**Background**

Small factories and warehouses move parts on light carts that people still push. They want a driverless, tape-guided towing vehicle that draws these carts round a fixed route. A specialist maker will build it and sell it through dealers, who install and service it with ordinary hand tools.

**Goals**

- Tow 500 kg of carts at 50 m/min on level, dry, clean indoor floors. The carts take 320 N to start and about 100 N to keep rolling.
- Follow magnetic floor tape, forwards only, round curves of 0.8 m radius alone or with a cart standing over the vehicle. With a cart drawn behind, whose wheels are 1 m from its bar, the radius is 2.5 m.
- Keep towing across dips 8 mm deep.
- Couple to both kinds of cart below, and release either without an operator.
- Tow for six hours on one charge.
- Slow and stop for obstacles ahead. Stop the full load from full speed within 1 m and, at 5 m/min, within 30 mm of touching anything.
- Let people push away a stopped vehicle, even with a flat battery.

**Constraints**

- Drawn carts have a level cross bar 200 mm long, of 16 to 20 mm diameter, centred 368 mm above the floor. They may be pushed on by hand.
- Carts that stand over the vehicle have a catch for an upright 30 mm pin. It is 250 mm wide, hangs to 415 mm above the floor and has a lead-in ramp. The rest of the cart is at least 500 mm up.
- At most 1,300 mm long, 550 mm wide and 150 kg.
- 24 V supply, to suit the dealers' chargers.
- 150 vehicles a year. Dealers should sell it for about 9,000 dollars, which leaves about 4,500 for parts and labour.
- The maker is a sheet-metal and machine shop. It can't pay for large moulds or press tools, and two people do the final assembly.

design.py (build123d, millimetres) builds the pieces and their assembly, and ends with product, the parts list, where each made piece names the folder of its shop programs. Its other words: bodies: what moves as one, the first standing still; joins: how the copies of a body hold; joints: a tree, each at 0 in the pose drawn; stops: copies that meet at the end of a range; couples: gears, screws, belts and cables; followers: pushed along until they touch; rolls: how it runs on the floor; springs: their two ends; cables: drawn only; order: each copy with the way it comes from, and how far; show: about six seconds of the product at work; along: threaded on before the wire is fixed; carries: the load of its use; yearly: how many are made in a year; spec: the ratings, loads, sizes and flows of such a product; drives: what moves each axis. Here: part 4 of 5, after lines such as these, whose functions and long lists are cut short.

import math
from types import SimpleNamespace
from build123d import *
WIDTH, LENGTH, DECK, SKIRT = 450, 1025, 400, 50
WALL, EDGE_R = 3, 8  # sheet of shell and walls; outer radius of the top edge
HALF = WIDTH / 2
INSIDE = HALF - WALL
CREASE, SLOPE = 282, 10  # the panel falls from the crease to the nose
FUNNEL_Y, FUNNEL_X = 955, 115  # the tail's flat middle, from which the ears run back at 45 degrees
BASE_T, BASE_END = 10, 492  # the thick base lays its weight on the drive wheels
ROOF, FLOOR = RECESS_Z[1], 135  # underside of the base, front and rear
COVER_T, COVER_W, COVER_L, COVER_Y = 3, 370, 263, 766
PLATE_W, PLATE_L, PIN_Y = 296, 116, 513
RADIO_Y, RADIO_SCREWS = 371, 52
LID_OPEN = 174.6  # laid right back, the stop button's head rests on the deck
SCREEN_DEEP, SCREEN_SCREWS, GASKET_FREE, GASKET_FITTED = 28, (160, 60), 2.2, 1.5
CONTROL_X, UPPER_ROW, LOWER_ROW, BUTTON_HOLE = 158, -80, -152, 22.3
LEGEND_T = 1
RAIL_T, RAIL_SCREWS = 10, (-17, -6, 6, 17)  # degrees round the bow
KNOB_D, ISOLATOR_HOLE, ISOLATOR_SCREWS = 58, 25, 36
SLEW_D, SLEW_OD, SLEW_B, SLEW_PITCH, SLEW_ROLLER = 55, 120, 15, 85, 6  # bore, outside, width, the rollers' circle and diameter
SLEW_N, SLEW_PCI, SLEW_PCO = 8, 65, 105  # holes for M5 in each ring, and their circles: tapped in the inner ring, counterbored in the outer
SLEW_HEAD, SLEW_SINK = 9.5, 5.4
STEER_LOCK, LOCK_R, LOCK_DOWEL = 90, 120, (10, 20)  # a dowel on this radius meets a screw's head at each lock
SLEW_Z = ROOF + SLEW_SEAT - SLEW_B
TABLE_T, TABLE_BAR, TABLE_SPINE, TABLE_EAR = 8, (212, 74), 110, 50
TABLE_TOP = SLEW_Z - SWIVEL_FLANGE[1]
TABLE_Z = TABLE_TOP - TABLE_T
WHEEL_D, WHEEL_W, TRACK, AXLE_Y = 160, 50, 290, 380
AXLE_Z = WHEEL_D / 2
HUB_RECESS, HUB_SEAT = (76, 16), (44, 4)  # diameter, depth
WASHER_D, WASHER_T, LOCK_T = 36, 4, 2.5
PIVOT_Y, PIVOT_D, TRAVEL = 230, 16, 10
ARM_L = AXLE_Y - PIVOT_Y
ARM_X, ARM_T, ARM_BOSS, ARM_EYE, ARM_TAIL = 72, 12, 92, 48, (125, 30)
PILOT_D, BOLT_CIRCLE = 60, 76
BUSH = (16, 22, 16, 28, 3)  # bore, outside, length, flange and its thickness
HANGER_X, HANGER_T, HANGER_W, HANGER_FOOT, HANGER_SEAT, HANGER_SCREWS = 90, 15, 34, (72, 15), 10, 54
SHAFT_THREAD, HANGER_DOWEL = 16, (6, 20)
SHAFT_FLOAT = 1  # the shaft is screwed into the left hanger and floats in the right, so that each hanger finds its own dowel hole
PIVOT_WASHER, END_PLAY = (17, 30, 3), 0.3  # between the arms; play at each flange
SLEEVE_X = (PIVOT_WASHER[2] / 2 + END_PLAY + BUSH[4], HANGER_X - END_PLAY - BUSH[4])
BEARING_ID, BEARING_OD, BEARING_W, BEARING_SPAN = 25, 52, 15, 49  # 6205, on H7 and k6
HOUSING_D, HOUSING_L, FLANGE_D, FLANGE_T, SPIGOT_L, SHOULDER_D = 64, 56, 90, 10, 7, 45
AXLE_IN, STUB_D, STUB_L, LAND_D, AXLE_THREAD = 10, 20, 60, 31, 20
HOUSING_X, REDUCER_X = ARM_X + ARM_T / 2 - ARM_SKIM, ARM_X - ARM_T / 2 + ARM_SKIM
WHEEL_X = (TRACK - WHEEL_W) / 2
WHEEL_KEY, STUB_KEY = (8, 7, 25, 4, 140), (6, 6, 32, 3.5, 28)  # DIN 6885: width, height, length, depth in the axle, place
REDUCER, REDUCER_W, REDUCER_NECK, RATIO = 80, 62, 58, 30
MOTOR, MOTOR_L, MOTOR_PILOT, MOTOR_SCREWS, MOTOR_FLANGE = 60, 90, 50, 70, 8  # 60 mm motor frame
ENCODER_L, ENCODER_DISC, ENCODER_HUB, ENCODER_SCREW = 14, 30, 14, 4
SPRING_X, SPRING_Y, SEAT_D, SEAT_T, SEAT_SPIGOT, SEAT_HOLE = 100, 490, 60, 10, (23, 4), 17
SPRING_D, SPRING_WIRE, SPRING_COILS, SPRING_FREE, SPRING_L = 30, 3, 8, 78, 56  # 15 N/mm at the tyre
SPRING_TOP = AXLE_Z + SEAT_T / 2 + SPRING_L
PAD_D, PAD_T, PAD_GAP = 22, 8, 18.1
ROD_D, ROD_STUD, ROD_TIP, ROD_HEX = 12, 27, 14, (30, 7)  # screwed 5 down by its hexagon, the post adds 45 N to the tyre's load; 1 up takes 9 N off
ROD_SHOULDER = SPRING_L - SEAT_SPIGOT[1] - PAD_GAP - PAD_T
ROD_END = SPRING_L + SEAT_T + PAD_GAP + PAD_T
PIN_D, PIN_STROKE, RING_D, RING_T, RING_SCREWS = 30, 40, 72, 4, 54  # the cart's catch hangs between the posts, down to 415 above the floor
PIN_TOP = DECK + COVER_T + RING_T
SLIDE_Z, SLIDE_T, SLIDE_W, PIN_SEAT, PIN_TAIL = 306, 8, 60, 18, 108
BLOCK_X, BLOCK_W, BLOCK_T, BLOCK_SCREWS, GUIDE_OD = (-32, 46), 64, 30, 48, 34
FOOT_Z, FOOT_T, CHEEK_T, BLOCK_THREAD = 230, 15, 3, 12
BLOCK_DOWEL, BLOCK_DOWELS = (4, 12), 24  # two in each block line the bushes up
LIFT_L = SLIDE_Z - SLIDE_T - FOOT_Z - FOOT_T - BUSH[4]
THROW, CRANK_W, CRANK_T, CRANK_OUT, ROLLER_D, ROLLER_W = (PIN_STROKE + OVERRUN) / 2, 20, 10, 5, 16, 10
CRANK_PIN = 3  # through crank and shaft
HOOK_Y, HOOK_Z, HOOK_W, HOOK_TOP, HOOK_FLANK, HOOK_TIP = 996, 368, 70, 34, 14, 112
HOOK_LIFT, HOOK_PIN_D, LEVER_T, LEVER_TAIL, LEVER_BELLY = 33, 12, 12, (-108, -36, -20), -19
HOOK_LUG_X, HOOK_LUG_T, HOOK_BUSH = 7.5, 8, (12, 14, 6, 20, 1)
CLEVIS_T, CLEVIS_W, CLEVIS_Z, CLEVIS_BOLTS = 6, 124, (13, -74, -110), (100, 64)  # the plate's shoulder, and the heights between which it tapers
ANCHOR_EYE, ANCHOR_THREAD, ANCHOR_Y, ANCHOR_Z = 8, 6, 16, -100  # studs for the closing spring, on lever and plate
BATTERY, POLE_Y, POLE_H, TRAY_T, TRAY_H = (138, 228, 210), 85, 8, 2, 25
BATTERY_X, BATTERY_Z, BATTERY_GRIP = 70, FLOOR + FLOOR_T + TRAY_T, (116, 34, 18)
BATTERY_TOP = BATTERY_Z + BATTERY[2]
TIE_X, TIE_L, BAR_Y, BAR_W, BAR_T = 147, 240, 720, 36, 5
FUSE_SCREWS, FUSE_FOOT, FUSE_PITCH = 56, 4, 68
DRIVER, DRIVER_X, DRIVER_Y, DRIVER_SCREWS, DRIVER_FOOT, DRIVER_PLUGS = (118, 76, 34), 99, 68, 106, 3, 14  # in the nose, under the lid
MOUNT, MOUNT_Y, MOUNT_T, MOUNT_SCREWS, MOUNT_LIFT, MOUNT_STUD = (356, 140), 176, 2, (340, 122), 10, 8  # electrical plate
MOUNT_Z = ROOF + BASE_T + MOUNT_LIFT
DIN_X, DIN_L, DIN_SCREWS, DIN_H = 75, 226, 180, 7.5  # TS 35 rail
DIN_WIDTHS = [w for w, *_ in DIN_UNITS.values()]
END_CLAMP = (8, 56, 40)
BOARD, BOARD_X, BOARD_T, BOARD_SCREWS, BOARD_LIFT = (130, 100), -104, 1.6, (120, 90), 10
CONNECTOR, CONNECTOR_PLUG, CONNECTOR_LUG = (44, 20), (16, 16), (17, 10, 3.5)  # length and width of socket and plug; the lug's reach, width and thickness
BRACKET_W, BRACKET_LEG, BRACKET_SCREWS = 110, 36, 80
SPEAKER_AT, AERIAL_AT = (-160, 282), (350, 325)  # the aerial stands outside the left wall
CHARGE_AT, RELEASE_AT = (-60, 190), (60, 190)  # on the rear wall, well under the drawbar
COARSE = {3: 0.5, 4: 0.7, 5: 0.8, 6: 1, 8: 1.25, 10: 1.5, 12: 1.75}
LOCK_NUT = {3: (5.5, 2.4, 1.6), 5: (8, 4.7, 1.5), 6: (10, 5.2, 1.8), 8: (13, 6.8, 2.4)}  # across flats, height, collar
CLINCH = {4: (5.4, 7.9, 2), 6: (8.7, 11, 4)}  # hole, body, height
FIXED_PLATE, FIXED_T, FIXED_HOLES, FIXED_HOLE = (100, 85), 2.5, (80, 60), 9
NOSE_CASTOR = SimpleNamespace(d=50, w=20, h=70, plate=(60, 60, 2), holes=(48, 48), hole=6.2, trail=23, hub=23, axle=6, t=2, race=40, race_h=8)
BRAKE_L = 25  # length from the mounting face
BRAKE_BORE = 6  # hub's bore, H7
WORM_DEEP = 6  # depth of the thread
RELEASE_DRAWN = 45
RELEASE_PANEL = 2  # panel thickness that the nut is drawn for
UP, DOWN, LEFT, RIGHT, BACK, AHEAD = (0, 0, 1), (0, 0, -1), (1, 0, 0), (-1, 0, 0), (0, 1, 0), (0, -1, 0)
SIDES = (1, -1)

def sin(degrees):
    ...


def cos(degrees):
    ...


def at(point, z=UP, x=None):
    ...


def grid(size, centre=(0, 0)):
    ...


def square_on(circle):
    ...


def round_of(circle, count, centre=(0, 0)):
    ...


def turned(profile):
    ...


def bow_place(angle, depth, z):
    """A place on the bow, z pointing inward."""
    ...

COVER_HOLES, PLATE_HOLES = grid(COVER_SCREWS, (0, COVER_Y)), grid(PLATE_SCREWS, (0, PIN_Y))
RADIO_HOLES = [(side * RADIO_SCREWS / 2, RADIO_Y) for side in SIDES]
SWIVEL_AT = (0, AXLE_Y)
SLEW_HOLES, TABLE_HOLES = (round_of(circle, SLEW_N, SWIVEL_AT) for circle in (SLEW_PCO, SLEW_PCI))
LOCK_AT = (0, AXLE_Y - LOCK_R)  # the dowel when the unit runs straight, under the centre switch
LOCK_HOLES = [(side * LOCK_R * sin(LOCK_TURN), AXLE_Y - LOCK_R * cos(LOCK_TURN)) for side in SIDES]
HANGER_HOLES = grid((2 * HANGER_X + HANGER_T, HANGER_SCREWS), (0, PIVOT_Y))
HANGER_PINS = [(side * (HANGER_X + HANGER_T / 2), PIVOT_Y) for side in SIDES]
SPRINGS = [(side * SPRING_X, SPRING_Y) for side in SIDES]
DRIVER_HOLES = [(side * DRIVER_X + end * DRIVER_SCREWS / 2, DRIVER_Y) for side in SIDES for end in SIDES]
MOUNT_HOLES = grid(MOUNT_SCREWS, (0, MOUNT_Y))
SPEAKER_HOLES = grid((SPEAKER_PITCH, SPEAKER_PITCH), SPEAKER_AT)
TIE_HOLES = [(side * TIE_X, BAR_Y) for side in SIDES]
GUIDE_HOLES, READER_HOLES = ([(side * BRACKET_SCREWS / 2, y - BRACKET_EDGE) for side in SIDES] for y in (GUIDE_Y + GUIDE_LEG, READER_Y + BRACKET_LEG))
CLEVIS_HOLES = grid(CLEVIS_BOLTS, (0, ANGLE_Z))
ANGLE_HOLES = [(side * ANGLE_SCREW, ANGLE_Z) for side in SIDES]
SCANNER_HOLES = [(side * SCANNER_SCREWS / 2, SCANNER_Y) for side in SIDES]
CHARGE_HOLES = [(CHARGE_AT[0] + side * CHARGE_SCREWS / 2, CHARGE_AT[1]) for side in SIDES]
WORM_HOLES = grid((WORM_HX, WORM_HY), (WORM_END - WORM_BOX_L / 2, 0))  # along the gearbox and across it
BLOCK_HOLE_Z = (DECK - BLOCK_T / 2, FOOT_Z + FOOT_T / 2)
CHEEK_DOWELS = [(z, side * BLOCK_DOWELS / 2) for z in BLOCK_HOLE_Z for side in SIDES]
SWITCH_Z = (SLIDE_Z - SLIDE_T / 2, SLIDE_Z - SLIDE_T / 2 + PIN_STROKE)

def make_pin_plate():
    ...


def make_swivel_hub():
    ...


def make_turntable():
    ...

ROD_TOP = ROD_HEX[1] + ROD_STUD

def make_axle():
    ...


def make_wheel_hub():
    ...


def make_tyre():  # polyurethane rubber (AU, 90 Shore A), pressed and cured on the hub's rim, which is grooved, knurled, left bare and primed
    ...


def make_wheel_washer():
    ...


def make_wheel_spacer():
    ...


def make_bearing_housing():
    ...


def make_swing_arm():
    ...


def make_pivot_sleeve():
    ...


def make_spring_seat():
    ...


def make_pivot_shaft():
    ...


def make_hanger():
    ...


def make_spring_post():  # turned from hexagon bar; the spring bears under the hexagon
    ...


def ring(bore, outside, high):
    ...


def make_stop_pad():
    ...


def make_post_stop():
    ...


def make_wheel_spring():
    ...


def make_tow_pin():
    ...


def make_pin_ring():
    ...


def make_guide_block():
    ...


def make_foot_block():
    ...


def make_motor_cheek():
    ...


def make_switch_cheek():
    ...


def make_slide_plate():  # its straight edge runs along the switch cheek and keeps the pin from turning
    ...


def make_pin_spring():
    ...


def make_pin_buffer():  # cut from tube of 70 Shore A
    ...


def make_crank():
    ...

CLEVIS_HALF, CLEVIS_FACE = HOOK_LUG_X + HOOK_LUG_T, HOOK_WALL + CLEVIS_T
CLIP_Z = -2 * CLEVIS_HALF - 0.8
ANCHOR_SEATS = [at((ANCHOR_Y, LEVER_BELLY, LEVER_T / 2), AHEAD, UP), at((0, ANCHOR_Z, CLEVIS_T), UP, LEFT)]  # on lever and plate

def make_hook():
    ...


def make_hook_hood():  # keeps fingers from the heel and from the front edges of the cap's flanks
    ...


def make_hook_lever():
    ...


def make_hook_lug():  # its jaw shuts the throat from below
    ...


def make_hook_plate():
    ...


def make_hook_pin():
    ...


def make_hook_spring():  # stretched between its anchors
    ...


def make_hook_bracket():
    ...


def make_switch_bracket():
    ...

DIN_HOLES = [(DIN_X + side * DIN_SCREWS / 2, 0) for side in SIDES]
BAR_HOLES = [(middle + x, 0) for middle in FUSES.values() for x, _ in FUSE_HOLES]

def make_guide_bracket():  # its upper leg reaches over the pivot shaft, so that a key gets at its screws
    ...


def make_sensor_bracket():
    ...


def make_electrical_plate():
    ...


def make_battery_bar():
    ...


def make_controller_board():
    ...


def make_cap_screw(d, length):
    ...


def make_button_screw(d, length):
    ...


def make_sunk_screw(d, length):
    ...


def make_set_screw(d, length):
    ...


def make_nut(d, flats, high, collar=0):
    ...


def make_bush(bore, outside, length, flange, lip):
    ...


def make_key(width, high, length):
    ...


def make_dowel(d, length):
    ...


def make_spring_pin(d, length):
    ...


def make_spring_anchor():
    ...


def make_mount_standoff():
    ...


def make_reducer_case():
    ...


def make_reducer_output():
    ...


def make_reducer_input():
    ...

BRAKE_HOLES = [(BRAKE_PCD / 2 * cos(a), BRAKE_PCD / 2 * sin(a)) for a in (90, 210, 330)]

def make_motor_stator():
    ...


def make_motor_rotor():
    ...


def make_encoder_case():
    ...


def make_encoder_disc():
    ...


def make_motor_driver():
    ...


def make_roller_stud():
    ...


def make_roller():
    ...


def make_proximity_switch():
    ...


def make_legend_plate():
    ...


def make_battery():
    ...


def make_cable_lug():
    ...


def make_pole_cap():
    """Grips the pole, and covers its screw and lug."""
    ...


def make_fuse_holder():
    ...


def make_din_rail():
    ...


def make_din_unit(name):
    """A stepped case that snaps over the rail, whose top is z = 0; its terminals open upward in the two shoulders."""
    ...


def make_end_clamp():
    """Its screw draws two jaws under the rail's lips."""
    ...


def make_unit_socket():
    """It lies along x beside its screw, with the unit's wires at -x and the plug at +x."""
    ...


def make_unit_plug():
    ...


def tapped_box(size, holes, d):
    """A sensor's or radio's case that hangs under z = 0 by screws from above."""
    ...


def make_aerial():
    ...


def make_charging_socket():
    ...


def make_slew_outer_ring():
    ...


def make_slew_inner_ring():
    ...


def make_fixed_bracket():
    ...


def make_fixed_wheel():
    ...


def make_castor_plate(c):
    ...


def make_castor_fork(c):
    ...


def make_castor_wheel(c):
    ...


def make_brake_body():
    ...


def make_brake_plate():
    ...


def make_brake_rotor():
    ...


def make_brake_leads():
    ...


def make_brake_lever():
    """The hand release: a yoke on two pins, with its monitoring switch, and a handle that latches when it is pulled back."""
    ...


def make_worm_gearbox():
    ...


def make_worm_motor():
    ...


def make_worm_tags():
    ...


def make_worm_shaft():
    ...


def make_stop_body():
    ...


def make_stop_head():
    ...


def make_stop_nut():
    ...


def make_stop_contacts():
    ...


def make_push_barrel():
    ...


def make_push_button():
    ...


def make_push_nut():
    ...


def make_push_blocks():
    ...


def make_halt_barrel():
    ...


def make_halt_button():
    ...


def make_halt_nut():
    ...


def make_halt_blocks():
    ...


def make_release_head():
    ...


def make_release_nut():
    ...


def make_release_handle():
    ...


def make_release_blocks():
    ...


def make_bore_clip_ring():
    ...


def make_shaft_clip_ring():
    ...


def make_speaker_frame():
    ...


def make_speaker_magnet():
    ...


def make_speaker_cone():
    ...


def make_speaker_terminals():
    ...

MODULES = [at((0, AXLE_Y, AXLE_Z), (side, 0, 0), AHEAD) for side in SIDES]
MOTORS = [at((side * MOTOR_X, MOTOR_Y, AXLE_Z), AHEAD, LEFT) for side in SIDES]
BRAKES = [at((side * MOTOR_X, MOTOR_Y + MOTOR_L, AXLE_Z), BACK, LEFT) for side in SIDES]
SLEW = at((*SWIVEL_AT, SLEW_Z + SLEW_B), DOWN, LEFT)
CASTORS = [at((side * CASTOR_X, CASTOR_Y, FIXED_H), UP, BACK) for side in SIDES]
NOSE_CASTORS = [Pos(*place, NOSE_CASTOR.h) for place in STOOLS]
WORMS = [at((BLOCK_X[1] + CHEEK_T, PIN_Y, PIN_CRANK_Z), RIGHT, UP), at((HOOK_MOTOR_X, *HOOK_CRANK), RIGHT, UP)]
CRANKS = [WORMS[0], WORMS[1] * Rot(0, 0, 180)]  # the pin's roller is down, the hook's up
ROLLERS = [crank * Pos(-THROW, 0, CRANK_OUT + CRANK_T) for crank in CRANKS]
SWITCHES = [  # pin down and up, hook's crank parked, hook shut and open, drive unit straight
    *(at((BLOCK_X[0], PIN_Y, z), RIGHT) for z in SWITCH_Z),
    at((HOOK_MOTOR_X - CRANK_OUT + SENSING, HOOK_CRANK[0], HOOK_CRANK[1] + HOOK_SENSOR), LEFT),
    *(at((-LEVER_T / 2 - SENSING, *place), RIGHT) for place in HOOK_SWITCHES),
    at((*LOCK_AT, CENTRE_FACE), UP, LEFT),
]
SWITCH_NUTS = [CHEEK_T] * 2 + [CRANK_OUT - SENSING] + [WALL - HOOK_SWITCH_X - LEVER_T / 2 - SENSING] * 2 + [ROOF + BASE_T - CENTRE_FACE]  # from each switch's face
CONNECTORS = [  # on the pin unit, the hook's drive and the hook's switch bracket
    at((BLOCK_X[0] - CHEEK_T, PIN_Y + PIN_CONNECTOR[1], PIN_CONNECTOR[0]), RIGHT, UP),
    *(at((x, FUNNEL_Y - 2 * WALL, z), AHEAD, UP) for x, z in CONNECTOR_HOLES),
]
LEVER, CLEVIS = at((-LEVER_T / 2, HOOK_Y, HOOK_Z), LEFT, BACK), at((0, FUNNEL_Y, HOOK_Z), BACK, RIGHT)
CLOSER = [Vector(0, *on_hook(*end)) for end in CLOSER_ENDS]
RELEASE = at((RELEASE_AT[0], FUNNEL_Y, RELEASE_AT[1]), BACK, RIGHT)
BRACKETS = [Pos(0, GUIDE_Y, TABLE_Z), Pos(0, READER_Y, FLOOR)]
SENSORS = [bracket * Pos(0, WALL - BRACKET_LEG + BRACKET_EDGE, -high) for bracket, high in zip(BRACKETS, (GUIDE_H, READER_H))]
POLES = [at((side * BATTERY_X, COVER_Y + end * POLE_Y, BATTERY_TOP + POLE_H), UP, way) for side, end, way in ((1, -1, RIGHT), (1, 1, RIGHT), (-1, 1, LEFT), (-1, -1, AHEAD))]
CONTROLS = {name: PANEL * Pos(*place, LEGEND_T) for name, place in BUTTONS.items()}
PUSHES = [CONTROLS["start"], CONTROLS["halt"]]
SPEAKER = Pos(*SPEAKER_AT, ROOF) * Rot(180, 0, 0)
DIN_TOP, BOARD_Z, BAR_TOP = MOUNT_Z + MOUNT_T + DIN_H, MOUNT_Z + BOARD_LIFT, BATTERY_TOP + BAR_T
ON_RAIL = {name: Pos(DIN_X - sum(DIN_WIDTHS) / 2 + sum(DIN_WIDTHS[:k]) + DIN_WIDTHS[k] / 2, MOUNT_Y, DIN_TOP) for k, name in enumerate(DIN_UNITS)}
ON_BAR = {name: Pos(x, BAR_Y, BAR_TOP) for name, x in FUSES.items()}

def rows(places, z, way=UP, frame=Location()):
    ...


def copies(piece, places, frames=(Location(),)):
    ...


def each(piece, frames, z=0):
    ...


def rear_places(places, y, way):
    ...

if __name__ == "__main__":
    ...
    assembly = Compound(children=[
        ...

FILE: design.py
        CONTROLS["stop"] * Pos(0, 0, -LEGEND_T) * ring(BUTTON_HOLE, 60, LEGEND_T),  # Stop disc-1
        CONTROLS["stop"] * make_stop_body(),  # Stop body-1
        CONTROLS["stop"] * make_stop_head(),  # Stop head-1
        CONTROLS["stop"] * Pos(0, 0, -LEGEND_T) * make_stop_nut(),  # Stop nut-1
        CONTROLS["stop"] * make_stop_contacts(),  # Stop contacts-1
        *each(make_legend_plate(), PUSHES, -LEGEND_T),  # Legend plate
        PUSHES[0] * make_push_barrel(),  # Start barrel-1
        PUSHES[0] * make_push_button(),  # Start cap-1
        PUSHES[0] * Pos(0, 0, -LEGEND_T) * make_push_nut(),  # Start nut-1
        PUSHES[0] * make_push_blocks(),  # Start blocks-1
        PUSHES[1] * make_halt_barrel(),  # Halt barrel-1
        PUSHES[1] * make_halt_button(),  # Halt cap-1
        PUSHES[1] * Pos(0, 0, -LEGEND_T) * make_halt_nut(),  # Halt nut-1
        PUSHES[1] * make_halt_blocks(),  # Halt blocks-1

        SLEW * make_slew_outer_ring(),  # Slew outer ring-1
        SLEW * make_slew_inner_ring(),  # Slew inner ring-1
        *copies(make_cap_screw(5, 16), rows(SLEW_HOLES, SLEW_Z + SLEW_SINK, DOWN)),  # Slew screw
        Pos(*SWIVEL_AT, TABLE_TOP) * make_swivel_hub(),  # Swivel hub-1
        Pos(0, 0, TABLE_Z) * make_turntable(),  # Turntable-1
        *copies(make_cap_screw(5, 20), rows(TABLE_HOLES, TABLE_Z, DOWN)),  # Turntable screw
        Pos(*LOCK_AT, TABLE_Z) * make_dowel(*LOCK_DOWEL),  # Steering dowel-1
        *copies(make_cap_screw(10, 16), rows(LOCK_HOLES, ROOF, DOWN)),  # Steering stop
        *each(make_swing_arm(), MODULES, ARM_X + ARM_T / 2),  # Swing arm
        *copies(make_pivot_sleeve(), [Pos(ARM_L, 0, ARM_X)], MODULES),  # Pivot sleeve
        *copies(make_spring_seat(), rows(SPRINGS, AXLE_Z - SEAT_T / 2)),  # Spring seat
        *copies(make_bush(*BUSH), [at((ARM_L, 0, x), (0, 0, end)) for x, end in zip(SLEEVE_X[::-1], SIDES)], MODULES),  # Pivot bush
        *each(make_bearing_housing(), MODULES, HOUSING_X),  # Bearing housing
        *copies(make_cap_screw(6, 35), rows(square_on(BOLT_CIRCLE), HOUSING_X + FLANGE_T), MODULES),  # Housing screw
        *copies(ring(BEARING_ID, 33.6, BEARING_W), [Pos(0, 0, HOUSING_X + z) for z in (0, BEARING_SPAN - BEARING_W)], MODULES),  # Bearing inner ring
        *copies(ring(34.1, BEARING_OD, BEARING_W), [Pos(0, 0, HOUSING_X + z) for z in (0, BEARING_SPAN - BEARING_W)], MODULES),  # Bearing outer ring
        *each(make_bore_clip_ring(), MODULES, HOUSING_X + BEARING_SPAN + 0.05),  # Bearing circlip
        *each(make_axle(), MODULES, AXLE_IN),  # Axle
        *copies(make_key(*STUB_KEY[:3]), [at((STUB_D / 2 - STUB_KEY[3], 0, AXLE_IN + STUB_KEY[4]), LEFT, UP)], MODULES),  # Reducer key
        *copies(make_key(*WHEEL_KEY[:3]), [at((BEARING_ID / 2 - WHEEL_KEY[3], 0, AXLE_IN + WHEEL_KEY[4]), LEFT, UP)], MODULES),  # Wheel key
        *each(make_wheel_spacer(), MODULES, HOUSING_X + BEARING_SPAN),  # Wheel spacer
        *each(make_wheel_hub(), MODULES, WHEEL_X),  # Wheel hub
        *each(make_tyre(), MODULES, WHEEL_X),  # Tyre
        *each(make_wheel_washer(), MODULES, WHEEL_X + WHEEL_W - HUB_SEAT[1]),  # Wheel washer
        *each(ring(8.7, 13.5, LOCK_T), MODULES, WHEEL_X + WHEEL_W - HUB_SEAT[1] + WASHER_T),  # Lock washer
        *each(make_button_screw(8, 20), MODULES, WHEEL_X + WHEEL_W - HUB_SEAT[1] + WASHER_T + LOCK_T),  # Wheel screw
        *copies(make_reducer_case(), [at((0, 0, REDUCER_X), UP, RIGHT)], MODULES),  # Reducer case
        *each(make_reducer_output(), MODULES, REDUCER_X - REDUCER_W),  # Reducer output
        *each(make_reducer_input(), MOTORS),  # Reducer input
        *each(make_motor_stator(), MOTORS),  # Motor stator
        *each(make_motor_rotor(), MOTORS),  # Motor rotor
        *copies(make_cap_screw(5, 16), rows(square_on(MOTOR_SCREWS), -MOTOR_FLANGE, DOWN), MOTORS),  # Motor screw
        *each(make_brake_body(), BRAKES),  # Brake body
        *each(make_brake_plate(), BRAKES),  # Brake plate
        *each(make_brake_rotor(), BRAKES),  # Brake disc
        *each(make_brake_leads(), BRAKES),  # Brake leads
        *copies(make_brake_lever(), [brake * Rot(0, 0, turn) for brake, turn in zip(BRAKES, (0, 180))]),  # Brake lever
        *each(make_encoder_case(), BRAKES, BRAKE_L),  # Encoder case
        *each(make_encoder_disc(), BRAKES, BRAKE_L),  # Encoder disc
        *copies(make_set_screw(3, 4), [at((BRAKE_BORE / 2 + 4, 0, BRAKE_L + ENCODER_SCREW), LEFT)], BRAKES),  # Encoder screw
        *copies(make_cap_screw(3, 45), rows(BRAKE_HOLES, BRAKE_L + ENCODER_L), BRAKES),  # Brake screw
        at((SHAFT_FLOAT / 2, PIVOT_Y, AXLE_Z), LEFT) * make_pivot_shaft(),  # Pivot shaft-1
        at((-PIVOT_WASHER[2] / 2, PIVOT_Y, AXLE_Z), LEFT) * ring(*PIVOT_WASHER),  # Pivot washer-1
        *copies(make_hanger(), [at((side * HANGER_X, PIVOT_Y, AXLE_Z), (-side, 0, 0), (0, -side, 0)) for side in SIDES]),  # Hanger
        at((HANGER_X + HANGER_T, PIVOT_Y, AXLE_Z), LEFT) * make_cap_screw(8, 16),  # Pivot screw-1
        *copies(make_dowel(*HANGER_DOWEL), rows(HANGER_PINS, TABLE_Z - HANGER_DOWEL[1] / 2 - 2)),  # Hanger dowel
        *copies(make_cap_screw(8, 25), rows(HANGER_HOLES, TABLE_Z - HANGER_FOOT[1], DOWN)),  # Hanger screw
        *copies(make_spring_post(), rows(SPRINGS, SPRING_TOP)),  # Spring post
        *copies(make_nut(ROD_D, 18, 6), rows(SPRINGS, TABLE_Z, DOWN)),  # Post nut
        *copies(make_post_stop(), rows(SPRINGS, SPRING_TOP + ROD_HEX[1])),  # Post stop
        *copies(make_wheel_spring(), rows(SPRINGS, SPRING_TOP - SPRING_L)),  # Wheel spring
        *copies(make_stop_pad(), rows(SPRINGS, SPRING_TOP - ROD_SHOULDER - PAD_T) + rows(SPRINGS, SPRING_TOP - ROD_END)),  # Stop pad
        *copies(ring(8.4, 24, 2), rows(SPRINGS, SPRING_TOP - ROD_END, DOWN)),  # Pad washer
        *copies(make_nut(8, *LOCK_NUT[8]), rows(SPRINGS, SPRING_TOP - ROD_END - 2, DOWN)),  # Pad nut
        *each(make_fixed_bracket(), CASTORS),  # Castor bracket
        *each(make_fixed_wheel(), CASTORS),  # Castor wheel
        *copies(make_cap_screw(8, 12), rows(grid(FIXED_HOLES), -FIXED_T, DOWN), CASTORS),  # Castor screw
        *each(make_castor_plate(NOSE_CASTOR), NOSE_CASTORS),  # Nose castor plate
        *copies(make_castor_fork(NOSE_CASTOR), [Rot(0, 0, -90)], NOSE_CASTORS),  # Nose castor fork
        *copies(make_castor_wheel(NOSE_CASTOR), [Rot(0, 0, -90)], NOSE_CASTORS),  # Nose castor wheel
        *copies(make_button_screw(6, 12), rows(grid(NOSE_CASTOR.holes), -NOSE_CASTOR.plate[2], DOWN), NOSE_CASTORS),  # Nose castor screw

        Pos(0, PIN_Y, DECK) * make_pin_plate(),  # Pin plate-1
        *copies(make_button_screw(6, 12), rows(PLATE_HOLES, DECK + COVER_T)),  # Plate screw
        Pos(0, PIN_Y, DECK + COVER_T) * make_pin_ring(),  # Pin ring-1
        *copies(make_sunk_screw(4, 16), rows(square_on(RING_SCREWS), PIN_TOP, UP, Pos(0, PIN_Y))),  # Ring screw
        Pos(0, PIN_Y, DECK) * make_guide_block(),  # Guide block-1
        Pos(0, PIN_Y, DECK - BLOCK_T) * ring(PIN_D, GUIDE_OD + 0.06, BLOCK_T),  # Guide bush-1
        Pos(0, PIN_Y, FOOT_Z + FOOT_T) * make_foot_block(),  # Foot block-1
        Pos(0, PIN_Y, FOOT_Z + FOOT_T) * make_bush(*BUSH),  # Foot bush-1
        at((BLOCK_X[1], PIN_Y, 0), LEFT, UP) * make_motor_cheek(),  # Motor cheek-1
        at((BLOCK_X[0], PIN_Y, 0), RIGHT, UP) * make_switch_cheek(),  # Switch cheek-1
        *copies(make_dowel(*BLOCK_DOWEL), [at((BLOCK_X[1] + CHEEK_T, PIN_Y + y, z), RIGHT) for z, y in CHEEK_DOWELS]),  # Block dowel
        *copies(make_cap_screw(5, 12), [at((x + way * CHEEK_T, PIN_Y + side * BLOCK_SCREWS / 2, z), (way, 0, 0)) for x, way in zip(BLOCK_X[::-1], SIDES) for z in BLOCK_HOLE_Z for side in SIDES]),  # Cheek screw
        Pos(0, PIN_Y, SLIDE_Z) * make_tow_pin(),  # Tow pin-1
        Pos(0, PIN_Y, SLIDE_Z) * make_slide_plate(),  # Slide plate-1
        Pos(0, PIN_Y, SLIDE_Z) * make_pin_buffer(),  # Pin buffer-1
        Pos(0, PIN_Y, SLIDE_Z - SLIDE_T - LIFT_L) * make_pin_spring(),  # Pin spring-1
        *each(make_worm_gearbox(), WORMS),  # Worm gearbox
        *each(make_worm_motor(), WORMS),  # Worm motor
        *each(make_worm_tags(), WORMS),  # Worm tags
        *each(make_worm_shaft(), CRANKS),  # Worm shaft
        *copies(make_sunk_screw(4, 8), rows(WORM_HOLES, CHEEK_T), WORMS),  # Worm screw
        *each(make_crank(), CRANKS, CRANK_OUT),  # Crank
        *copies(make_spring_pin(CRANK_PIN, CRANK_W), [at((0, 0, CRANK_OUT + CRANK_T / 2), BACK, LEFT)], CRANKS),  # Crank pin
        *each(make_roller_stud(), ROLLERS),  # Roller stud
        *each(make_roller(), ROLLERS),  # Roller
        *each(make_proximity_switch(), SWITCHES),  # Proximity switch
        *copies(make_nut(8, 13, 4), [switch * Pos(0, 0, z) for switch, z in zip(SWITCHES, SWITCH_NUTS)]),  # Switch nut
        *each(make_unit_socket(), CONNECTORS),  # Unit socket
        *each(make_unit_plug(), CONNECTORS),  # Unit plug
        *each(make_button_screw(3, 6), CONNECTORS, CONNECTOR_LUG[2]),  # Connector screw

        Pos(0, HOOK_Y, HOOK_Z) * make_hook(),  # Hook-1
        LEVER * make_hook_lever(),  # Hook lever-1
        *copies(make_bush(*HOOK_BUSH), [at((side * LEVER_T / 2, HOOK_Y, HOOK_Z), (side, 0, 0)) for side in SIDES]),  # Hook bush
        CLEVIS * make_hook_plate(),  # Hook plate-1
        Pos(0, HOOK_Y, HOOK_Z) * make_hook_hood(),  # Hook hood-1
        *copies(make_hook_lug(), [at((x, HOOK_Y, HOOK_Z), LEFT, BACK) for x in (HOOK_LUG_X, -CLEVIS_HALF)]),  # Hook lug
        at((CLEVIS_HALF, HOOK_Y, HOOK_Z), LEFT) * make_hook_pin(),  # Hook pin-1
        at((CLEVIS_HALF + CLIP_Z - 1.05, HOOK_Y, HOOK_Z), LEFT) * make_shaft_clip_ring(),  # Hook circlip-1
        *copies(make_spring_anchor(), [LEVER * ANCHOR_SEATS[0], CLEVIS * ANCHOR_SEATS[1]]),  # Spring anchor
        at(CLOSER[0], CLOSER[1] - CLOSER[0], LEFT) * make_hook_spring(),  # Hook spring-1
        *copies(make_cap_screw(6, 20), rear_places(CLEVIS_HOLES, FUNNEL_Y + CLEVIS_T, BACK)),  # Clevis screw
        Location() * make_hook_bracket(),  # Hook bracket-1
        Location() * make_switch_bracket(),  # Switch bracket-1
        *copies(make_button_screw(4, 10), rear_places(ANGLE_HOLES, FUNNEL_Y, BACK)),  # Hook bracket screw

        *copies(make_battery(), [Pos(side * BATTERY_X, COVER_Y, BATTERY_Z) for side in SIDES]),  # Battery
        *each(make_cable_lug(), POLES),  # Cable lug
        *each(make_cap_screw(8, 12), POLES, 2),  # Pole screw
        *each(make_pole_cap(), POLES, -POLE_H),  # Pole cap
        *copies(turned([(0, 0), (6, 0, 0.5), (6, -TIE_L, 0.5), (0, -TIE_L)]), rows(TIE_HOLES, FLOOR - CLINCH[6][2] - 2 + TIE_L)),  # Tie rod
        Pos(0, BAR_Y, BATTERY_TOP) * make_battery_bar(),  # Battery bar-1
        *copies(make_nut(6, *LOCK_NUT[6]), rows(TIE_HOLES, BAR_TOP)),  # Tie nut
        ON_BAR["main"] * make_fuse_holder(),  # Main fuse-1
        ON_BAR["charge"] * make_fuse_holder(),  # Charge fuse-1
        ON_BAR["diode"] * make_fuse_holder(),  # Charge diode-1
        ON_BAR["release"] * make_fuse_holder(),  # Release fuse-1
        *copies(make_button_screw(4, 8), rows(BAR_HOLES, BAR_TOP + FUSE_FOOT, UP, Pos(0, BAR_Y))),  # Fuse screw

        at((CHARGE_AT[0], FUNNEL_Y, CHARGE_AT[1]), BACK, LEFT) * make_charging_socket(),  # Charging socket-1
        *copies(make_button_screw(4, 10), rear_places(CHARGE_HOLES, FUNNEL_Y + 3, BACK)),  # Socket screw
        RELEASE * make_release_head(),  # Release barrel-1
        RELEASE * Rot(0, 0, RELEASE_DRAWN) * make_release_handle(),  # Release handle-1
        RELEASE * Pos(0, 0, RELEASE_PANEL - WALL) * make_release_nut(),  # Release nut-1
        RELEASE * make_release_blocks(),  # Release blocks-1
        *copies(make_motor_driver(), [Pos(side * DRIVER_X, DRIVER_Y, ROOF + BASE_T) for side in SIDES]),  # Motor driver
        *copies(make_cap_screw(5, 12), rows(DRIVER_HOLES, ROOF + BASE_T + DRIVER_FOOT)),  # Driver screw
        *copies(make_mount_standoff(), rows(MOUNT_HOLES, ROOF + BASE_T)),  # Plate standoff
        Pos(0, MOUNT_Y, MOUNT_Z) * make_electrical_plate(),  # Electrical plate-1
        *copies(make_button_screw(5, 8), rows(MOUNT_HOLES, MOUNT_Z + MOUNT_T)),  # Mount screw
        Pos(DIN_X, MOUNT_Y, MOUNT_Z + MOUNT_T) * make_din_rail(),  # Rail-1
        *copies(make_button_screw(4, 6), rows(DIN_HOLES, MOUNT_Z + MOUNT_T + 1, UP, Pos(0, MOUNT_Y))),  # Rail screw
        ON_RAIL["relay"] * make_din_unit("relay"),  # Safety relay-1
        ON_RAIL["converter"] * make_din_unit("converter"),  # Converter-1
        ON_RAIL["logic"] * make_din_unit("logic"),  # Logic fuse-1
        ON_RAIL["crank"] * make_din_unit("crank"),  # Crank fuse-1
        ON_RAIL["brake"] * make_din_unit("brake"),  # Brake block-1
        *each(make_din_unit("K1"), [ON_RAIL["K1"], ON_RAIL["K2"]]),  # Contactor
        ON_RAIL["zero"] * make_din_unit("zero"),  # Minus block-1
        *copies(make_end_clamp(), [Pos(DIN_X + side * (sum(DIN_WIDTHS) + END_CLAMP[0]) / 2, MOUNT_Y, DIN_TOP) for side in SIDES]),  # End clamp
        *copies(ring(3, 4.2, BOARD_LIFT), rows(grid(BOARD_SCREWS, (BOARD_X, MOUNT_Y)), MOUNT_Z)),  # Board standoff
        Pos(BOARD_X, MOUNT_Y, BOARD_Z) * make_controller_board(),  # Controller board-1
        *copies(make_button_screw(3, 6), rows(grid(BOARD_SCREWS, (BOARD_X, MOUNT_Y)), BOARD_Z + BOARD_T)),  # Board screw
        BRACKETS[0] * make_guide_bracket(),  # Guide bracket-1
        BRACKETS[1] * make_sensor_bracket(),  # Sensor bracket-1
        *copies(make_button_screw(4, 8), rows(GUIDE_HOLES, TABLE_Z - WALL, DOWN) + rows(READER_HOLES, FLOOR - WALL, DOWN)),  # Bracket screw
        SENSORS[0] * tapped_box((190, 40, 18), BRACKET_SCREWS, 4),  # Guide sensor-1
        SENSORS[1] * tapped_box((110, 60, 32), BRACKET_SCREWS, 4),  # Card reader-1
        *copies(make_button_screw(4, 8), [Pos(side * BRACKET_SCREWS / 2, 0, WALL) for side in SIDES], SENSORS),  # Sensor screw
        Pos(0, RADIO_Y, DECK - WALL) * tapped_box((90, 60, 24), RADIO_SCREWS, 4),  # Radio-1
        *copies(make_button_screw(4, 8), rows(RADIO_HOLES, DECK)),  # Radio screw
        at((HALF, *AERIAL_AT), LEFT) * make_aerial(),  # Aerial-1
        at((INSIDE, *AERIAL_AT), RIGHT) * make_nut(12, 18, 6),  # Aerial nut-1
        SPEAKER * make_speaker_frame(),  # Speaker frame-1
        SPEAKER * make_speaker_magnet(),  # Speaker magnet-1
        SPEAKER * make_speaker_cone(),  # Speaker cone-1
        SPEAKER * make_speaker_terminals(),  # Speaker terminals-1
        *copies(make_button_screw(3, 6), rows(SPEAKER_HOLES, ROOF - 0.8, DOWN)),  # Speaker screw
    ])


# ---- The product
def made(material, finish, *names):
    return {name: {"folder": name.lower().replace(" ", "_"), "material": material, "finish": finish} for name in names}


def bought(what, material, finish, grams, **more):
    return {"bought": what, "material": material, "finish": finish, "grams": grams, **more}


def standard(what, *names, **more):
    return {name: {"bought": what, **more} for name in names}


def thread(d, start, end, male=False, pitch=None):
    return {"male": male, "d": d, "pitch": pitch or COARSE[d], "from": list(start), "to": list(end)}


def threads(d, places, z, deep):
    return [thread(d, (x, y, z), (x, y, z + deep)) for x, y in places]


def named(name, *numbers):
    return [f"{name}-{k}" for k in numbers]


def run(name, first, last):
    return named(name, *range(first, last + 1))


def ones(*names, k=1):
    return [f"{name}-{k}" for name in names]


def share(name, count, k):
    """The k-th set of so many copies."""
    return run(name, count * (k - 1) + 1, count * k)


def spot(place, x=0, y=0, z=0):
    return list((place * Pos(x, y, z)).position)


STEEL, YELLOW, BLACK = "mild steel S235", "#f0b414 paint", "black paint"
REDUCER_NAME = "right-angle hollow-shaft reducer 30:1, 60 frame, bore 20, 35 N m, lip seals"
MOTOR_NAME = "brushless motor 24 V 200 W 3000 rpm 0.64 N m, 60 frame, Hall sensors, rear shaft and steel face for a brake"
BRAKE_NAME = "spring-applied brake 0.5 N m, 24 V 8 W, bore 6, 46 x 25, with plug and latching, monitored hand release"  # 375 to 470 N at the tyres, more than they grip
ENCODER_NAME = "kit encoder 1024 lines, 5 V, bore 6, metal case"
WORM_NAME = "worm gear motor 24 V 36 W 30 rpm, 5 N m, 58 x 40, shaft 8 mm with cross hole"
SLEW_NAME = "bolted crossed roller bearing 55 x 120 x 15, static 29.5 kN"
CASTOR_NAME = "fixed castor, polyurethane 100 x 32, plate 100 x 85, 150 kg"
NOSE_CASTOR_NAME = "swivel castor, top plate 60 x 60, 50 x 20 nylon, 50 kg"
HINGE_NAME = "torque hinge 50 x 50, left, 2.5 N m, for M5"
STOP_NAME = "emergency stop button 22 mm, 40 mm head, twist release, 2 NC"
START_NAME = "industrial push button 22 mm, momentary, flush, 1 NO"
HALT_NAME = "industrial push button 22 mm, momentary, raised, 1 NO + 1 NC"
RELEASE_NAME = "panel selector switch 22 mm, 2 positions, maintained, 1 NO + 1 NC"
CONNECTOR_NAME = "sealed in-line connector, 6 ways, 7.5 A, crimp contacts, latched and coded, with fixing lug"  # each of the three has its own coding
SPEAKER_NAME = "full-range loudspeaker 52 x 52 x 32, 8 ohm, 5 W"
SCREEN_NAME = "7-inch touchscreen terminal 24 V 7 W, RS-485, with bezel gasket and brass inserts"
SCANNER_NAME = "obstacle laser scanner 24 V 4 W, 270 degrees, 3 m, eight zones chosen by three inputs, slow and stop outputs"
ISOLATOR_NAME = "battery isolator switch 48 V 100 A, red knob"
BUMPER_NAME = "safety contact edge 34 x 55 with 8k2 end resistor, on its curved rail"
ROLLER_NAME = "stud track roller 16 x 10, M6"
BUSH_PART = bought("flanged sintered bush 16 x 22 x 16, flange 28 x 3", "sintered bronze SINT-A50, oil-soaked", "bronze, brass-coloured", 23.58)

PIECES = {
    **made(STEEL, YELLOW, "Shell", "Nose wall", "Nose rim", "Rear wall", "Base plate", "Floor plate", "Front bulkhead", "Rear bulkhead", "Recess wall", "Sill", "Bumper carrier", "Pocket", "Battery tray", "Castor pad", "Castor stool", "Hook plate", "Hook lug", "Hook", "Hook lever", "Hook hood"),
    **made(STEEL, BLACK, "Swing arm", "Pivot sleeve", "Spring seat", "Hanger", "Turntable"),
    **made(STEEL, "zinc steel", "Wheel hub", "Wheel washer", "Motor cheek", "Switch cheek", "Slide plate", "Crank", "Hook bracket", "Switch bracket", "Battery bar", "Screen clamp", "Post stop"),
    **made("steel C45", "blackened steel", "Bearing housing", "Axle", "Wheel spacer"),
    **made("steel C45", "zinc steel", "Spring post", "Hook pin"),
    **made("stainless steel 304", "polished stainless steel", "Battery cover", "Pin plate"),
    **made("stainless steel 303", "polished stainless steel", "Post", "Pin ring"),
    **made("acrylic", "#8f8cff plastic", "Light lens"),
    **made("steel DC01", "#17151c paint", "Lid"),
    **made("aluminium 6061-T6", "aluminium", "Handle ring", "Guide block", "Foot block", "Swivel hub"),
    **made("PA12", "black plastic", "Handle cup"),
    **made("rubber", "#b81420 rubber", "Tyre"),
    **made("rubber NBR", "black rubber", "Stop pad", "Pin buffer"),
    **made("hardened shaft steel", "steel", "Pivot shaft"),
    **made("spring steel", "blackened steel", "Wheel spring", "Pin spring", "Hook spring"),
    **made("alloy steel 42CrMo4", "steel", "Tow pin"),
    **made("aluminium 5052-H32", "aluminium", "Sensor bracket", "Guide bracket"),
    **made("galvanised steel DX51D", "zinc steel", "Electrical plate"),
    **made("FR4", "green", "Controller board"),

    # Screws without a lock nut or lock washer go in with thread-locking compound
    **standard("ISO7380 M3x6", "Board screw", "Speaker screw", "Connector screw"),
    **standard("ISO7380 M3x8", "Scanner screw"),
    **standard("ISO7380 M4x6", "Rail screw"),
    **standard("ISO7380 M4x8", "Screen screw", "Fuse screw", "Bracket screw", "Sensor screw"),
    **standard("ISO7380 M4x8", "Radio screw", "Lid screw", finish="blackened steel"),
    **standard("ISO7380 M4x10", "Side screw", "Hook bracket screw", "Socket screw", finish="blackened steel"),
    **standard("ISO7380 M4x10", "Isolator screw"),
    **standard("ISO7380 M5x8", "Mount screw"),
    **standard("ISO7380 M6x12", "Plate screw", "Bumper screw", "Nose castor screw", finish="blackened steel"),
    **standard("ISO7380 M8x20", "Wheel screw", finish="blackened steel"),
    **standard("ISO10642 M3x10", "Flush screw", finish=YELLOW),
    **standard("ISO10642 M3x14", "Handle screw"),
    **standard("ISO10642 M4x8", "Worm screw"),
    **standard("ISO10642 M4x10", "Cover screw"),
    **standard("ISO10642 M4x16", "Ring screw", finish="blackened steel"),
    **standard("ISO10642 M5x14", "Hinge screw", finish="blackened steel"),
    **standard("ISO10642 M5x16", "Leaf screw", finish="blackened steel"),
    **standard("ISO4762 M3x45", "Brake screw"),
    **standard("ISO4762 M5x12", "Cheek screw", "Driver screw"),
    **standard("ISO4762 M5x16", "Motor screw", "Slew screw"),
    **standard("ISO4762 M5x20", "Turntable screw"),
    **standard("ISO4762 M6x20", "Clevis screw"),
    **standard("ISO4762 M6x35", "Housing screw"),
    **standard("ISO4762 M8x12", "Castor screw", "Pole screw"),
    **standard("ISO4762 M8x16", "Pivot screw"),
    **standard("ISO4762 M8x25", "Hanger screw"),
    **standard("ISO4762 M10x16", "Steering stop"),
    **standard("ISO4762 M10x20", "Post screw"),
    **standard("ISO4026 M3x4", "Encoder screw"),
    **standard("ISO2338 4x12", "Block dowel"),
    **standard("ISO2338 6x20", "Hanger dowel"),
    **standard("ISO2338 10x20", "Steering dowel"),
    **standard("ISO10511 M3", "Handle nut"),
    **standard("ISO7040 M5", "Hinge nut"),
    **standard("ISO4035 M8x1", "Switch nut"),
    **standard("ISO4035 M12", "Aerial nut", "Post nut"),
    **standard("ISO7040 M6", "Tie nut"),
    **standard("ISO7040 M8", "Pad nut"),
    **standard("ISO7089 M16", "Pivot washer"),
    **standard("CLINCH M4", "Clinch nut M4"),
    **standard("CLINCH M6", "Clinch nut M6"),
    **standard("STANDOFF M3x10", "Board standoff"),
    **standard("ROD M6x240", "Tie rod"),
    **standard("BEARING 6205", "Bearing inner ring", "Bearing outer ring"),
    "Slew outer ring": bought(SLEW_NAME, "bearing steel", "ground steel", 631),
    "Slew inner ring": bought(SLEW_NAME, "bearing steel", "ground steel", 369, threads=threads(5, round_of(SLEW_PCI, SLEW_N), SLEW_B, -SLEW_B)),
    "Lock washer": bought("wedge lock washer pair M8, 8.7 x 13.5 x 2.5", "steel", "blackened steel", 1.6),
    "Pad washer": bought("large or penny washer ISO7093 M8, 24 x 2, zinc steel", "steel", "zinc steel", 6),
    "Plate standoff": bought("hexagon standoff M5 x 10, male and female", "steel", "zinc steel", 5, threads=[thread(5, (0, 0, 0), (0, 0, -MOUNT_STUD), True), thread(5, (0, 0, MOUNT_LIFT), (0, 0, 3))]),
    "Pivot bush": BUSH_PART,
    "Foot bush": BUSH_PART,
    "Guide bush": bought("wrapped composite bush 30 x 34 x 30", "mild steel strip with sintered bronze and PTFE lining", "tin-plated steel", 45.24),
    "Hook bush": bought("flanged composite bush 12 x 14 x 6, flange 20", "mild steel strip with sintered bronze and PTFE lining", "tin-plated steel", 3),
    "Crank pin": bought("slotted spring pin ISO 8752 3 x 20", "spring steel", "blackened spring steel", 0.66, flexible=True),
    "Spring anchor": bought("anchor stud for a tension spring, M5, with eye", "stainless steel 303", "stainless steel", 1.8, threads=[thread(5, (0, 0, 0), (0, 0, -ANCHOR_THREAD), True)]),
    "Bearing circlip": bought("bore circlip DIN 472 52 x 2, groove 55 x 2.15", "spring steel", "blackened spring steel", 8.8, flexible=True),
    "Hook circlip": bought("shaft circlip DIN 471 12 x 1, groove 11.5 x 1.1", "spring steel", "blackened spring steel", 0.5, flexible=True),
    "Wheel key": bought("parallel key DIN6885 A 8 x 7 x 25, steel C45", "steel C45", "bright steel", 10.24),
    "Reducer key": bought("parallel key DIN6885 A 6 x 6 x 32, steel C45", "steel C45", "bright steel", 8.68),
    "Bulkhead grommet": bought("push-in grommet, barbed, for a 30 mm hole in 3 mm sheet, bore 24", "rubber", "black rubber", 2.8),
    "Base grommet": bought("push-in grommet, barbed, for a 22 mm hole in 10 mm plate, bore 16", "rubber", "black rubber", 3.4),
    "Floor grommet": bought("push-in grommet, barbed, for a 22 mm hole in 4 mm sheet, bore 16", "rubber", "black rubber", 2.2),
    "Sill grommet": bought("push-in grommet, barbed, for a 22 mm hole in 3 mm sheet, bore 16", "rubber", "black rubber", 2),
    "Scanner grommet": bought("push-in grommet, barbed, for a 22 mm hole in 3 mm sheet, bore 16", "rubber", "black rubber", 2),
    "Cable ring M4": bought("cable guide ring 25 mm with M4 insert", "pa6", "black plastic", 6, threads=threads(4, [(0, 0)], 0, 9)),
    "Cable ring M3": bought("cable guide ring 25 mm with M3 insert", "pa6", "black plastic", 6, threads=threads(3, [(0, 0)], 0, 9)),
    "Reducer case": bought(REDUCER_NAME, "aluminium A380", "dark grey paint", 1700, threads=threads(6, square_on(BOLT_CIRCLE), 0, -15) + [thread(5, (REDUCER_NECK, y, z - REDUCER_W / 2), (REDUCER_NECK - 12, y, z - REDUCER_W / 2)) for y, z in square_on(MOTOR_SCREWS)]),
    "Reducer output": bought(REDUCER_NAME, "steel", "steel", 350),
    "Reducer input": bought(REDUCER_NAME, "steel", "steel", 95),
    "Motor stator": bought(MOTOR_NAME, "aluminium", BLACK, 950, threads=threads(3, [(x, -y) for x, y in BRAKE_HOLES], -MOTOR_L, 9)),
    "Motor rotor": bought(MOTOR_NAME, "steel", "steel", 380),
    "Brake body": bought(BRAKE_NAME, STEEL, "zinc steel", 148),
    "Brake plate": bought(BRAKE_NAME, STEEL, "nitrided grey steel", 29),
    "Brake disc": bought(BRAKE_NAME, "steel hub, aluminium disc with linings", "black linings", 13),
    "Brake leads": bought(BRAKE_NAME, "copper wire in silicone", "red silicone", 2),
    "Brake lever": bought(BRAKE_NAME, STEEL, "zinc steel", 45),
    "Encoder case": bought(ENCODER_NAME, "aluminium", BLACK, 38),
    "Encoder disc": bought(ENCODER_NAME, "aluminium", "aluminium", 4, threads=[thread(3, (ENCODER_HUB / 2, 0, ENCODER_SCREW), (BRAKE_BORE / 2, 0, ENCODER_SCREW))]),
    "Castor bracket": bought(CASTOR_NAME, "zinc steel", "zinc steel", 334),
    "Castor wheel": bought(CASTOR_NAME, "rubber", "grey", 256),
    "Nose castor plate": bought(NOSE_CASTOR_NAME, "zinc steel", "zinc steel", 86),
    "Nose castor fork": bought(NOSE_CASTOR_NAME, "zinc steel", "zinc steel", 93),
    "Nose castor wheel": bought(NOSE_CASTOR_NAME, "pa6", "black plastic", 26),
    "Worm gearbox": bought(WORM_NAME, "zinc alloy", "zinc alloy", 270, threads=threads(4, WORM_HOLES, 0, -WORM_DEEP)),
    "Worm motor": bought(WORM_NAME, "nickel steel", "nickel", 230),
    "Worm tags": bought(WORM_NAME, "brass", "brass", 0.22),
    "Worm shaft": bought(WORM_NAME, "steel", "steel", 20),
    "Roller stud": bought(ROLLER_NAME, "bearing steel 100Cr6", "steel", 7, threads=[thread(6, (0, 0, 0), (0, 0, -9), True)]),
    "Roller": bought(ROLLER_NAME, "bearing steel 100Cr6", "steel", 11),
    "Proximity switch": bought("inductive proximity sensor M8 x 1, flush, 3 mm, 24 V PNP", "brass", "nickel", 12, threads=[thread(8, (0, 0, 0), (0, 0, 26), True, 1)]),
    "Hinge fixed leaf": bought(HINGE_NAME, "zinc die-cast", "black powder coated", 60.1),
    "Hinge moving leaf": bought(HINGE_NAME, "zinc die-cast", "black powder coated", 49.2),
    "Hinge pin": bought(HINGE_NAME, "stainless steel 303", "stainless steel", 10.9),
    "Screen case": bought(SCREEN_NAME, "abs", "#77777b plastic", 520, threads=threads(4, grid(SCREEN_SCREWS), -SCREEN_DEEP, 8)),
    "Screen glass": bought(SCREEN_NAME, "glass", "#c9cdd0 plastic", 50),
    "Screen gasket": bought(SCREEN_NAME, "foam", "black rubber", 1),
    "Cable saddle": bought("self-adhesive cable saddle 28 x 10", "pa6", "black plastic", 3),
    "Charge gauge": bought("battery charge gauge 24 V, snap-in, 60 x 36", "abs", "#9a98a2 plastic", 30),
    "Stop disc": bought("yellow legend disc 60 mm for a 22 mm hole", "abs", "#f5dc50 plastic", 3),
    "Legend plate": bought("legend plate 31 x 45 for a 22 mm hole", "abs", "white plastic", 1),
    "Stop body": bought(STOP_NAME, "pa6", "#e8641e plastic", 14, threads=[thread(22, (0, 0, -13), (0, 0, -0.5), True, 1.5)]),
    "Stop head": bought(STOP_NAME, "pa6", "red plastic", 14),
    "Stop nut": bought(STOP_NAME, "pa6", "grey plastic", 4, threads=[thread(22, (0, 0, -8), (0, 0, -2), False, 1.5)]),
    "Stop contacts": bought(STOP_NAME, "pa6", "grey plastic", 28),
    **{f"{button} {part}": bought(what, "pa66", finish, grams, **more) for button, what, colour, blocks in (("Start", START_NAME, "#2f5c50 plastic", 19), ("Halt", HALT_NAME, "#b0323c plastic", 30)) for part, finish, grams, more in (
        ("barrel", "chrome", 12, {"threads": [thread(22, (0, 0, -1), (0, 0, -14), True, 1.5)]}),
        ("cap", colour, 2.5, {}),
        ("nut", "grey plastic", 3, {"threads": [thread(22, (0, 0, -2), (0, 0, -7), False, 1.5)]}),
        ("blocks", "grey plastic", blocks, {}))},
    "Release barrel": bought(RELEASE_NAME, "pa6", "black plastic", 12, threads=[thread(22, (0, 0, -2), (0, 0, -16), True, 1.5)]),
    "Release handle": bought(RELEASE_NAME, "pa6", "black plastic", 7),
    "Release nut": bought(RELEASE_NAME, "pa6", "grey plastic", 2.5, threads=[thread(22, (0, 0, -2), (0, 0, -7), False, 1.5)]),
    "Release blocks": bought(RELEASE_NAME, "pa6", "grey plastic", 31),
    "Unit socket": bought(CONNECTOR_NAME, "pa66", "grey plastic", 12),
    "Unit plug": bought(CONNECTOR_NAME, "pa66", "grey plastic", 8),
    "Light strip": bought("flexible LED strip 24 V 1 W, blue, 16 mm", "pvc", "blue plastic", 4),
    "Bumper rail": bought(BUMPER_NAME, "aluminium 6063-T6", BLACK, 260, threads=[thread(6, spot(bow_place(a, WALL, 0)), spot(bow_place(a, WALL - RAIL_T, 0))) for a in RAIL_SCREWS]),
    "Bumper edge": bought(BUMPER_NAME, "rubber EPDM", "black rubber", 380),
    "Scanner base": bought(SCANNER_NAME, "aluminium", "#2c3038 paint", 100, threads=threads(3, [(x, 0) for x, _ in SCANNER_HOLES], 0, 7)),
    "Scanner window": bought(SCANNER_NAME, "pc", "#140a1c plastic", 30),
    "Scanner lamp": bought(SCANNER_NAME, "pc", "#58c8a8 plastic", 0.04),
    "Isolator body": bought(ISOLATOR_NAME, "pa6", "black plastic", 170, threads=threads(4, grid((ISOLATOR_SCREWS, ISOLATOR_SCREWS)), 0, -9)),
    "Isolator knob": bought(ISOLATOR_NAME, "pa6", "#a00c18 plastic", 30),
    "Battery": bought("lithium iron phosphate battery 12 V 70 Ah with BMS protection and thermistor, M8 poles, carrying handle", "abs", "dark grey plastic", 9800, threads=threads(8, [(0, side * POLE_Y) for side in SIDES], BATTERY[2] + POLE_H, -13)),
    "Cable lug": bought("crimp ring terminal M8 for 6 mm2", "copper", "tin", 8),
    "Pole cap": bought("insulating cap for an M8 battery pole", "silicone", "black rubber", 7),
    "Main fuse": bought("bolt-down fuse 40 A 32 V in its covered holder", "pa6", "black plastic", 60),
    "Charge fuse": bought("bolt-down fuse 30 A 32 V in its covered holder", "pa6", "black plastic", 60),
    "Charge diode": bought("ideal blocking diode 40 A 60 V in its bolt-down case", "aluminium", BLACK, 70),
    "Release fuse": bought("fuse 3 A 32 V in its covered bolt-down holder", "pa6", "black plastic", 45),
    "Charging socket": bought("charging socket, 2 poles, 30 A, keyed, flanged, with plug-detect contact and sprung lid", "pa6", "black plastic", 55),
    "Motor driver": bought("brushless motor driver 24 V, 12 A, 25 A peak, CAN, encoder input, two-channel safe torque off", "aluminium", BLACK, 320),
    "Rail": bought(f"DIN rail TS 35 x 7.5, {DIN_L} long", "steel", "zinc steel", 76),
    "End clamp": bought("screw end clamp for a TS 35 rail, 8 wide", "pa6", "grey plastic", 14),
    "Safety relay": bought("configurable safety relay 24 V 3 W, inputs for a stop button, an 8k2 edge and an interlock, three pairs of force-guided contacts, snap-on", "pa6", "yellow plastic", 300),
    "Converter": bought("DC-DC converter 18-36 V to 24 V 4 A, common minus, snap-on", "pa6", "dark grey plastic", 200),
    "Logic fuse": bought("fuse holder with 5 A fuse, snap-on", "pa6", "white plastic", 40),
    "Crank fuse": bought("fuse holder with 3 A time-lag fuse, snap-on", "pa6", "white plastic", 40),
    "Brake block": bought("diode terminal block, two 3 A diodes and a varistor, snap-on", "pa6", "grey plastic", 35),
    "Contactor": bought("DC contactor, 2 poles, 40 A, coil 24 V 4 W with suppressor, mirror contact, snap-on", "pa6", "light grey plastic", 240),
    "Minus block": bought("distribution terminal block 80 A, snap-on", "pa6", "blue plastic", 70),
    "Guide sensor": bought("magnetic guide sensor, 16 points, 24 V, CAN, 190 x 40 x 18", "aluminium", BLACK, 220, threads=threads(4, [(x, 0) for x, _ in GUIDE_HOLES], 0, -8)),
    "Card reader": bought("RFID card reader 13.56 MHz, 24 V, RS-485, with brass inserts", "abs", "black plastic", 190, threads=threads(4, [(x, 0) for x, _ in READER_HOLES], 0, -8)),
    "Radio": bought("Wi-Fi serial radio module 24 V 2 W", "aluminium", BLACK, 150, threads=threads(4, [(x, 0) for x, _ in RADIO_HOLES], 0, -8)),
    "Aerial": bought("puck aerial 2.4 GHz, M12 stud", "abs", "black plastic", 40, threads=[thread(12, (0, 0, 0), (0, 0, -12), True)]),
    "Speaker frame": bought(SPEAKER_NAME, "zinc steel", "zinc steel", 67),
    "Speaker magnet": bought(SPEAKER_NAME, "hard ferrite", "black ferrite", 37),
    "Speaker cone": bought(SPEAKER_NAME, "paper", "black paper", 1.4, flexible=True),
    "Speaker terminals": bought(SPEAKER_NAME, "tinned brass on fibre board", "tin", 0.4),
}
PIECES["Switch cheek"]["threads"] = [thread(8, (z, 0, 0), (z, 0, CHEEK_T), pitch=1) for z in SWITCH_Z]
SWITCH_THREADS = [thread(8, spot(switch, z=z - WALL), spot(switch, z=z), pitch=1) for switch, z in zip(SWITCHES, SWITCH_NUTS)]
PIECES["Hook bracket"]["threads"], PIECES["Switch bracket"]["threads"] = SWITCH_THREADS[2:3], SWITCH_THREADS[3:5]
PIECES["Base plate"]["threads"] = [thread(8, (*LOCK_AT, ROOF), (*LOCK_AT, ROOF + BASE_T), pitch=1)]
PIECES["Turntable"]["threads"] = threads(ROD_D, SPRINGS, 0, TABLE_T)
PIECES["Spring post"]["threads"] = [thread(ROD_D, (0, 0, ROD_TOP), (0, 0, ROD_HEX[1] + 3), True), thread(8, (0, 0, -ROD_END - ROD_TIP), (0, 0, -ROD_END - 2), True)]


HANDS = {"left": 1, "right": 2}
LIFTS = {"pin": 1, "hook": 2}
NORMAL, BEHIND = (0, -sin(SLOPE), cos(SLOPE)), (0, sin(SLOPE), -cos(SLOPE))  # out of the panel and into it
SCREEN_PARTS = ones("Screen case", "Screen glass", "Screen gasket")
HINGE_PARTS = [ones("Hinge fixed leaf", "Hinge moving leaf", "Hinge pin", k=k) for k in (1, 2)]
RAIL_PARTS = [*ones("Safety relay", "Converter", "Logic fuse", "Crank fuse", "Brake block"), *named("Contactor", 2, 1), "Minus block-1"]
ANGLE_NUTS = [[*run("Clinch nut M6", 7, 8), "Clinch nut M4-7"], [*run("Clinch nut M6", 9, 10), "Clinch nut M4-8"]]
STOOL_NUTS = [run("Clinch nut M6", 11, 14), run("Clinch nut M6", 15, 18)]

BODIES = {
    "frame": ["Shell-1"],
    "lid": ones("Lid", "Charge gauge", "Handle ring", "Handle cup", "Stop disc", "Stop body", "Stop head", "Stop nut", "Stop contacts", "Start barrel", "Start cap", "Start nut", "Start blocks", "Halt barrel", "Halt cap", "Halt nut", "Halt blocks")
    + SCREEN_PARTS + run("Leaf screw", 1, 4) + run("Hinge nut", 1, 4) + run("Screen screw", 1, 4)
    + [copy for k in (1, 2) for copy in ones("Hinge moving leaf", "Screen clamp", "Handle screw", "Handle nut", "Legend plate", "Cable saddle", k=k)],
    "swivel": ones("Turntable", "Slew inner ring", "Swivel hub", "Steering dowel", "Pivot shaft", "Pivot washer", "Pivot screw", "Guide bracket", "Guide sensor")
    + run("Turntable screw", 1, SLEW_N) + run("Hanger screw", 1, 4) + run("Stop pad", 1, 4)
    + [copy for k in (1, 2) for copy in ones("Hanger", "Hanger dowel", "Spring post", "Post nut", "Post stop", "Wheel spring", "Pad washer", "Pad nut", "Bracket screw", "Sensor screw", k=k)],
    "tow pin": ones("Tow pin", "Slide plate", "Pin buffer"),
    "hook": ones("Hook", "Hook lever", "Spring anchor") + run("Hook bush", 1, 2),
    "release": ["Release handle-1"],
}
JOINTS, DRIVES, COUPLES, COILS = [], [], [], []
STOPS = [{"joint": "hook", "at": angle, "between": ones("Hook lever", "Hook plate")} for angle in (0, HOOK_LIFT)]
STOPS += [{"joint": "tow pin", "at": PIN_STROKE, "between": ones("Pin buffer", "Guide block")}]
STOPS += [{"joint": "lid", "at": LID_OPEN, "between": ones("Stop head", "Shell")}]
STOPS += [{"joint": "swivel", "at": side * STEER_LOCK, "between": ["Steering dowel-1", f"Steering stop-{k}"]} for k, side in enumerate(SIDES, 1)]
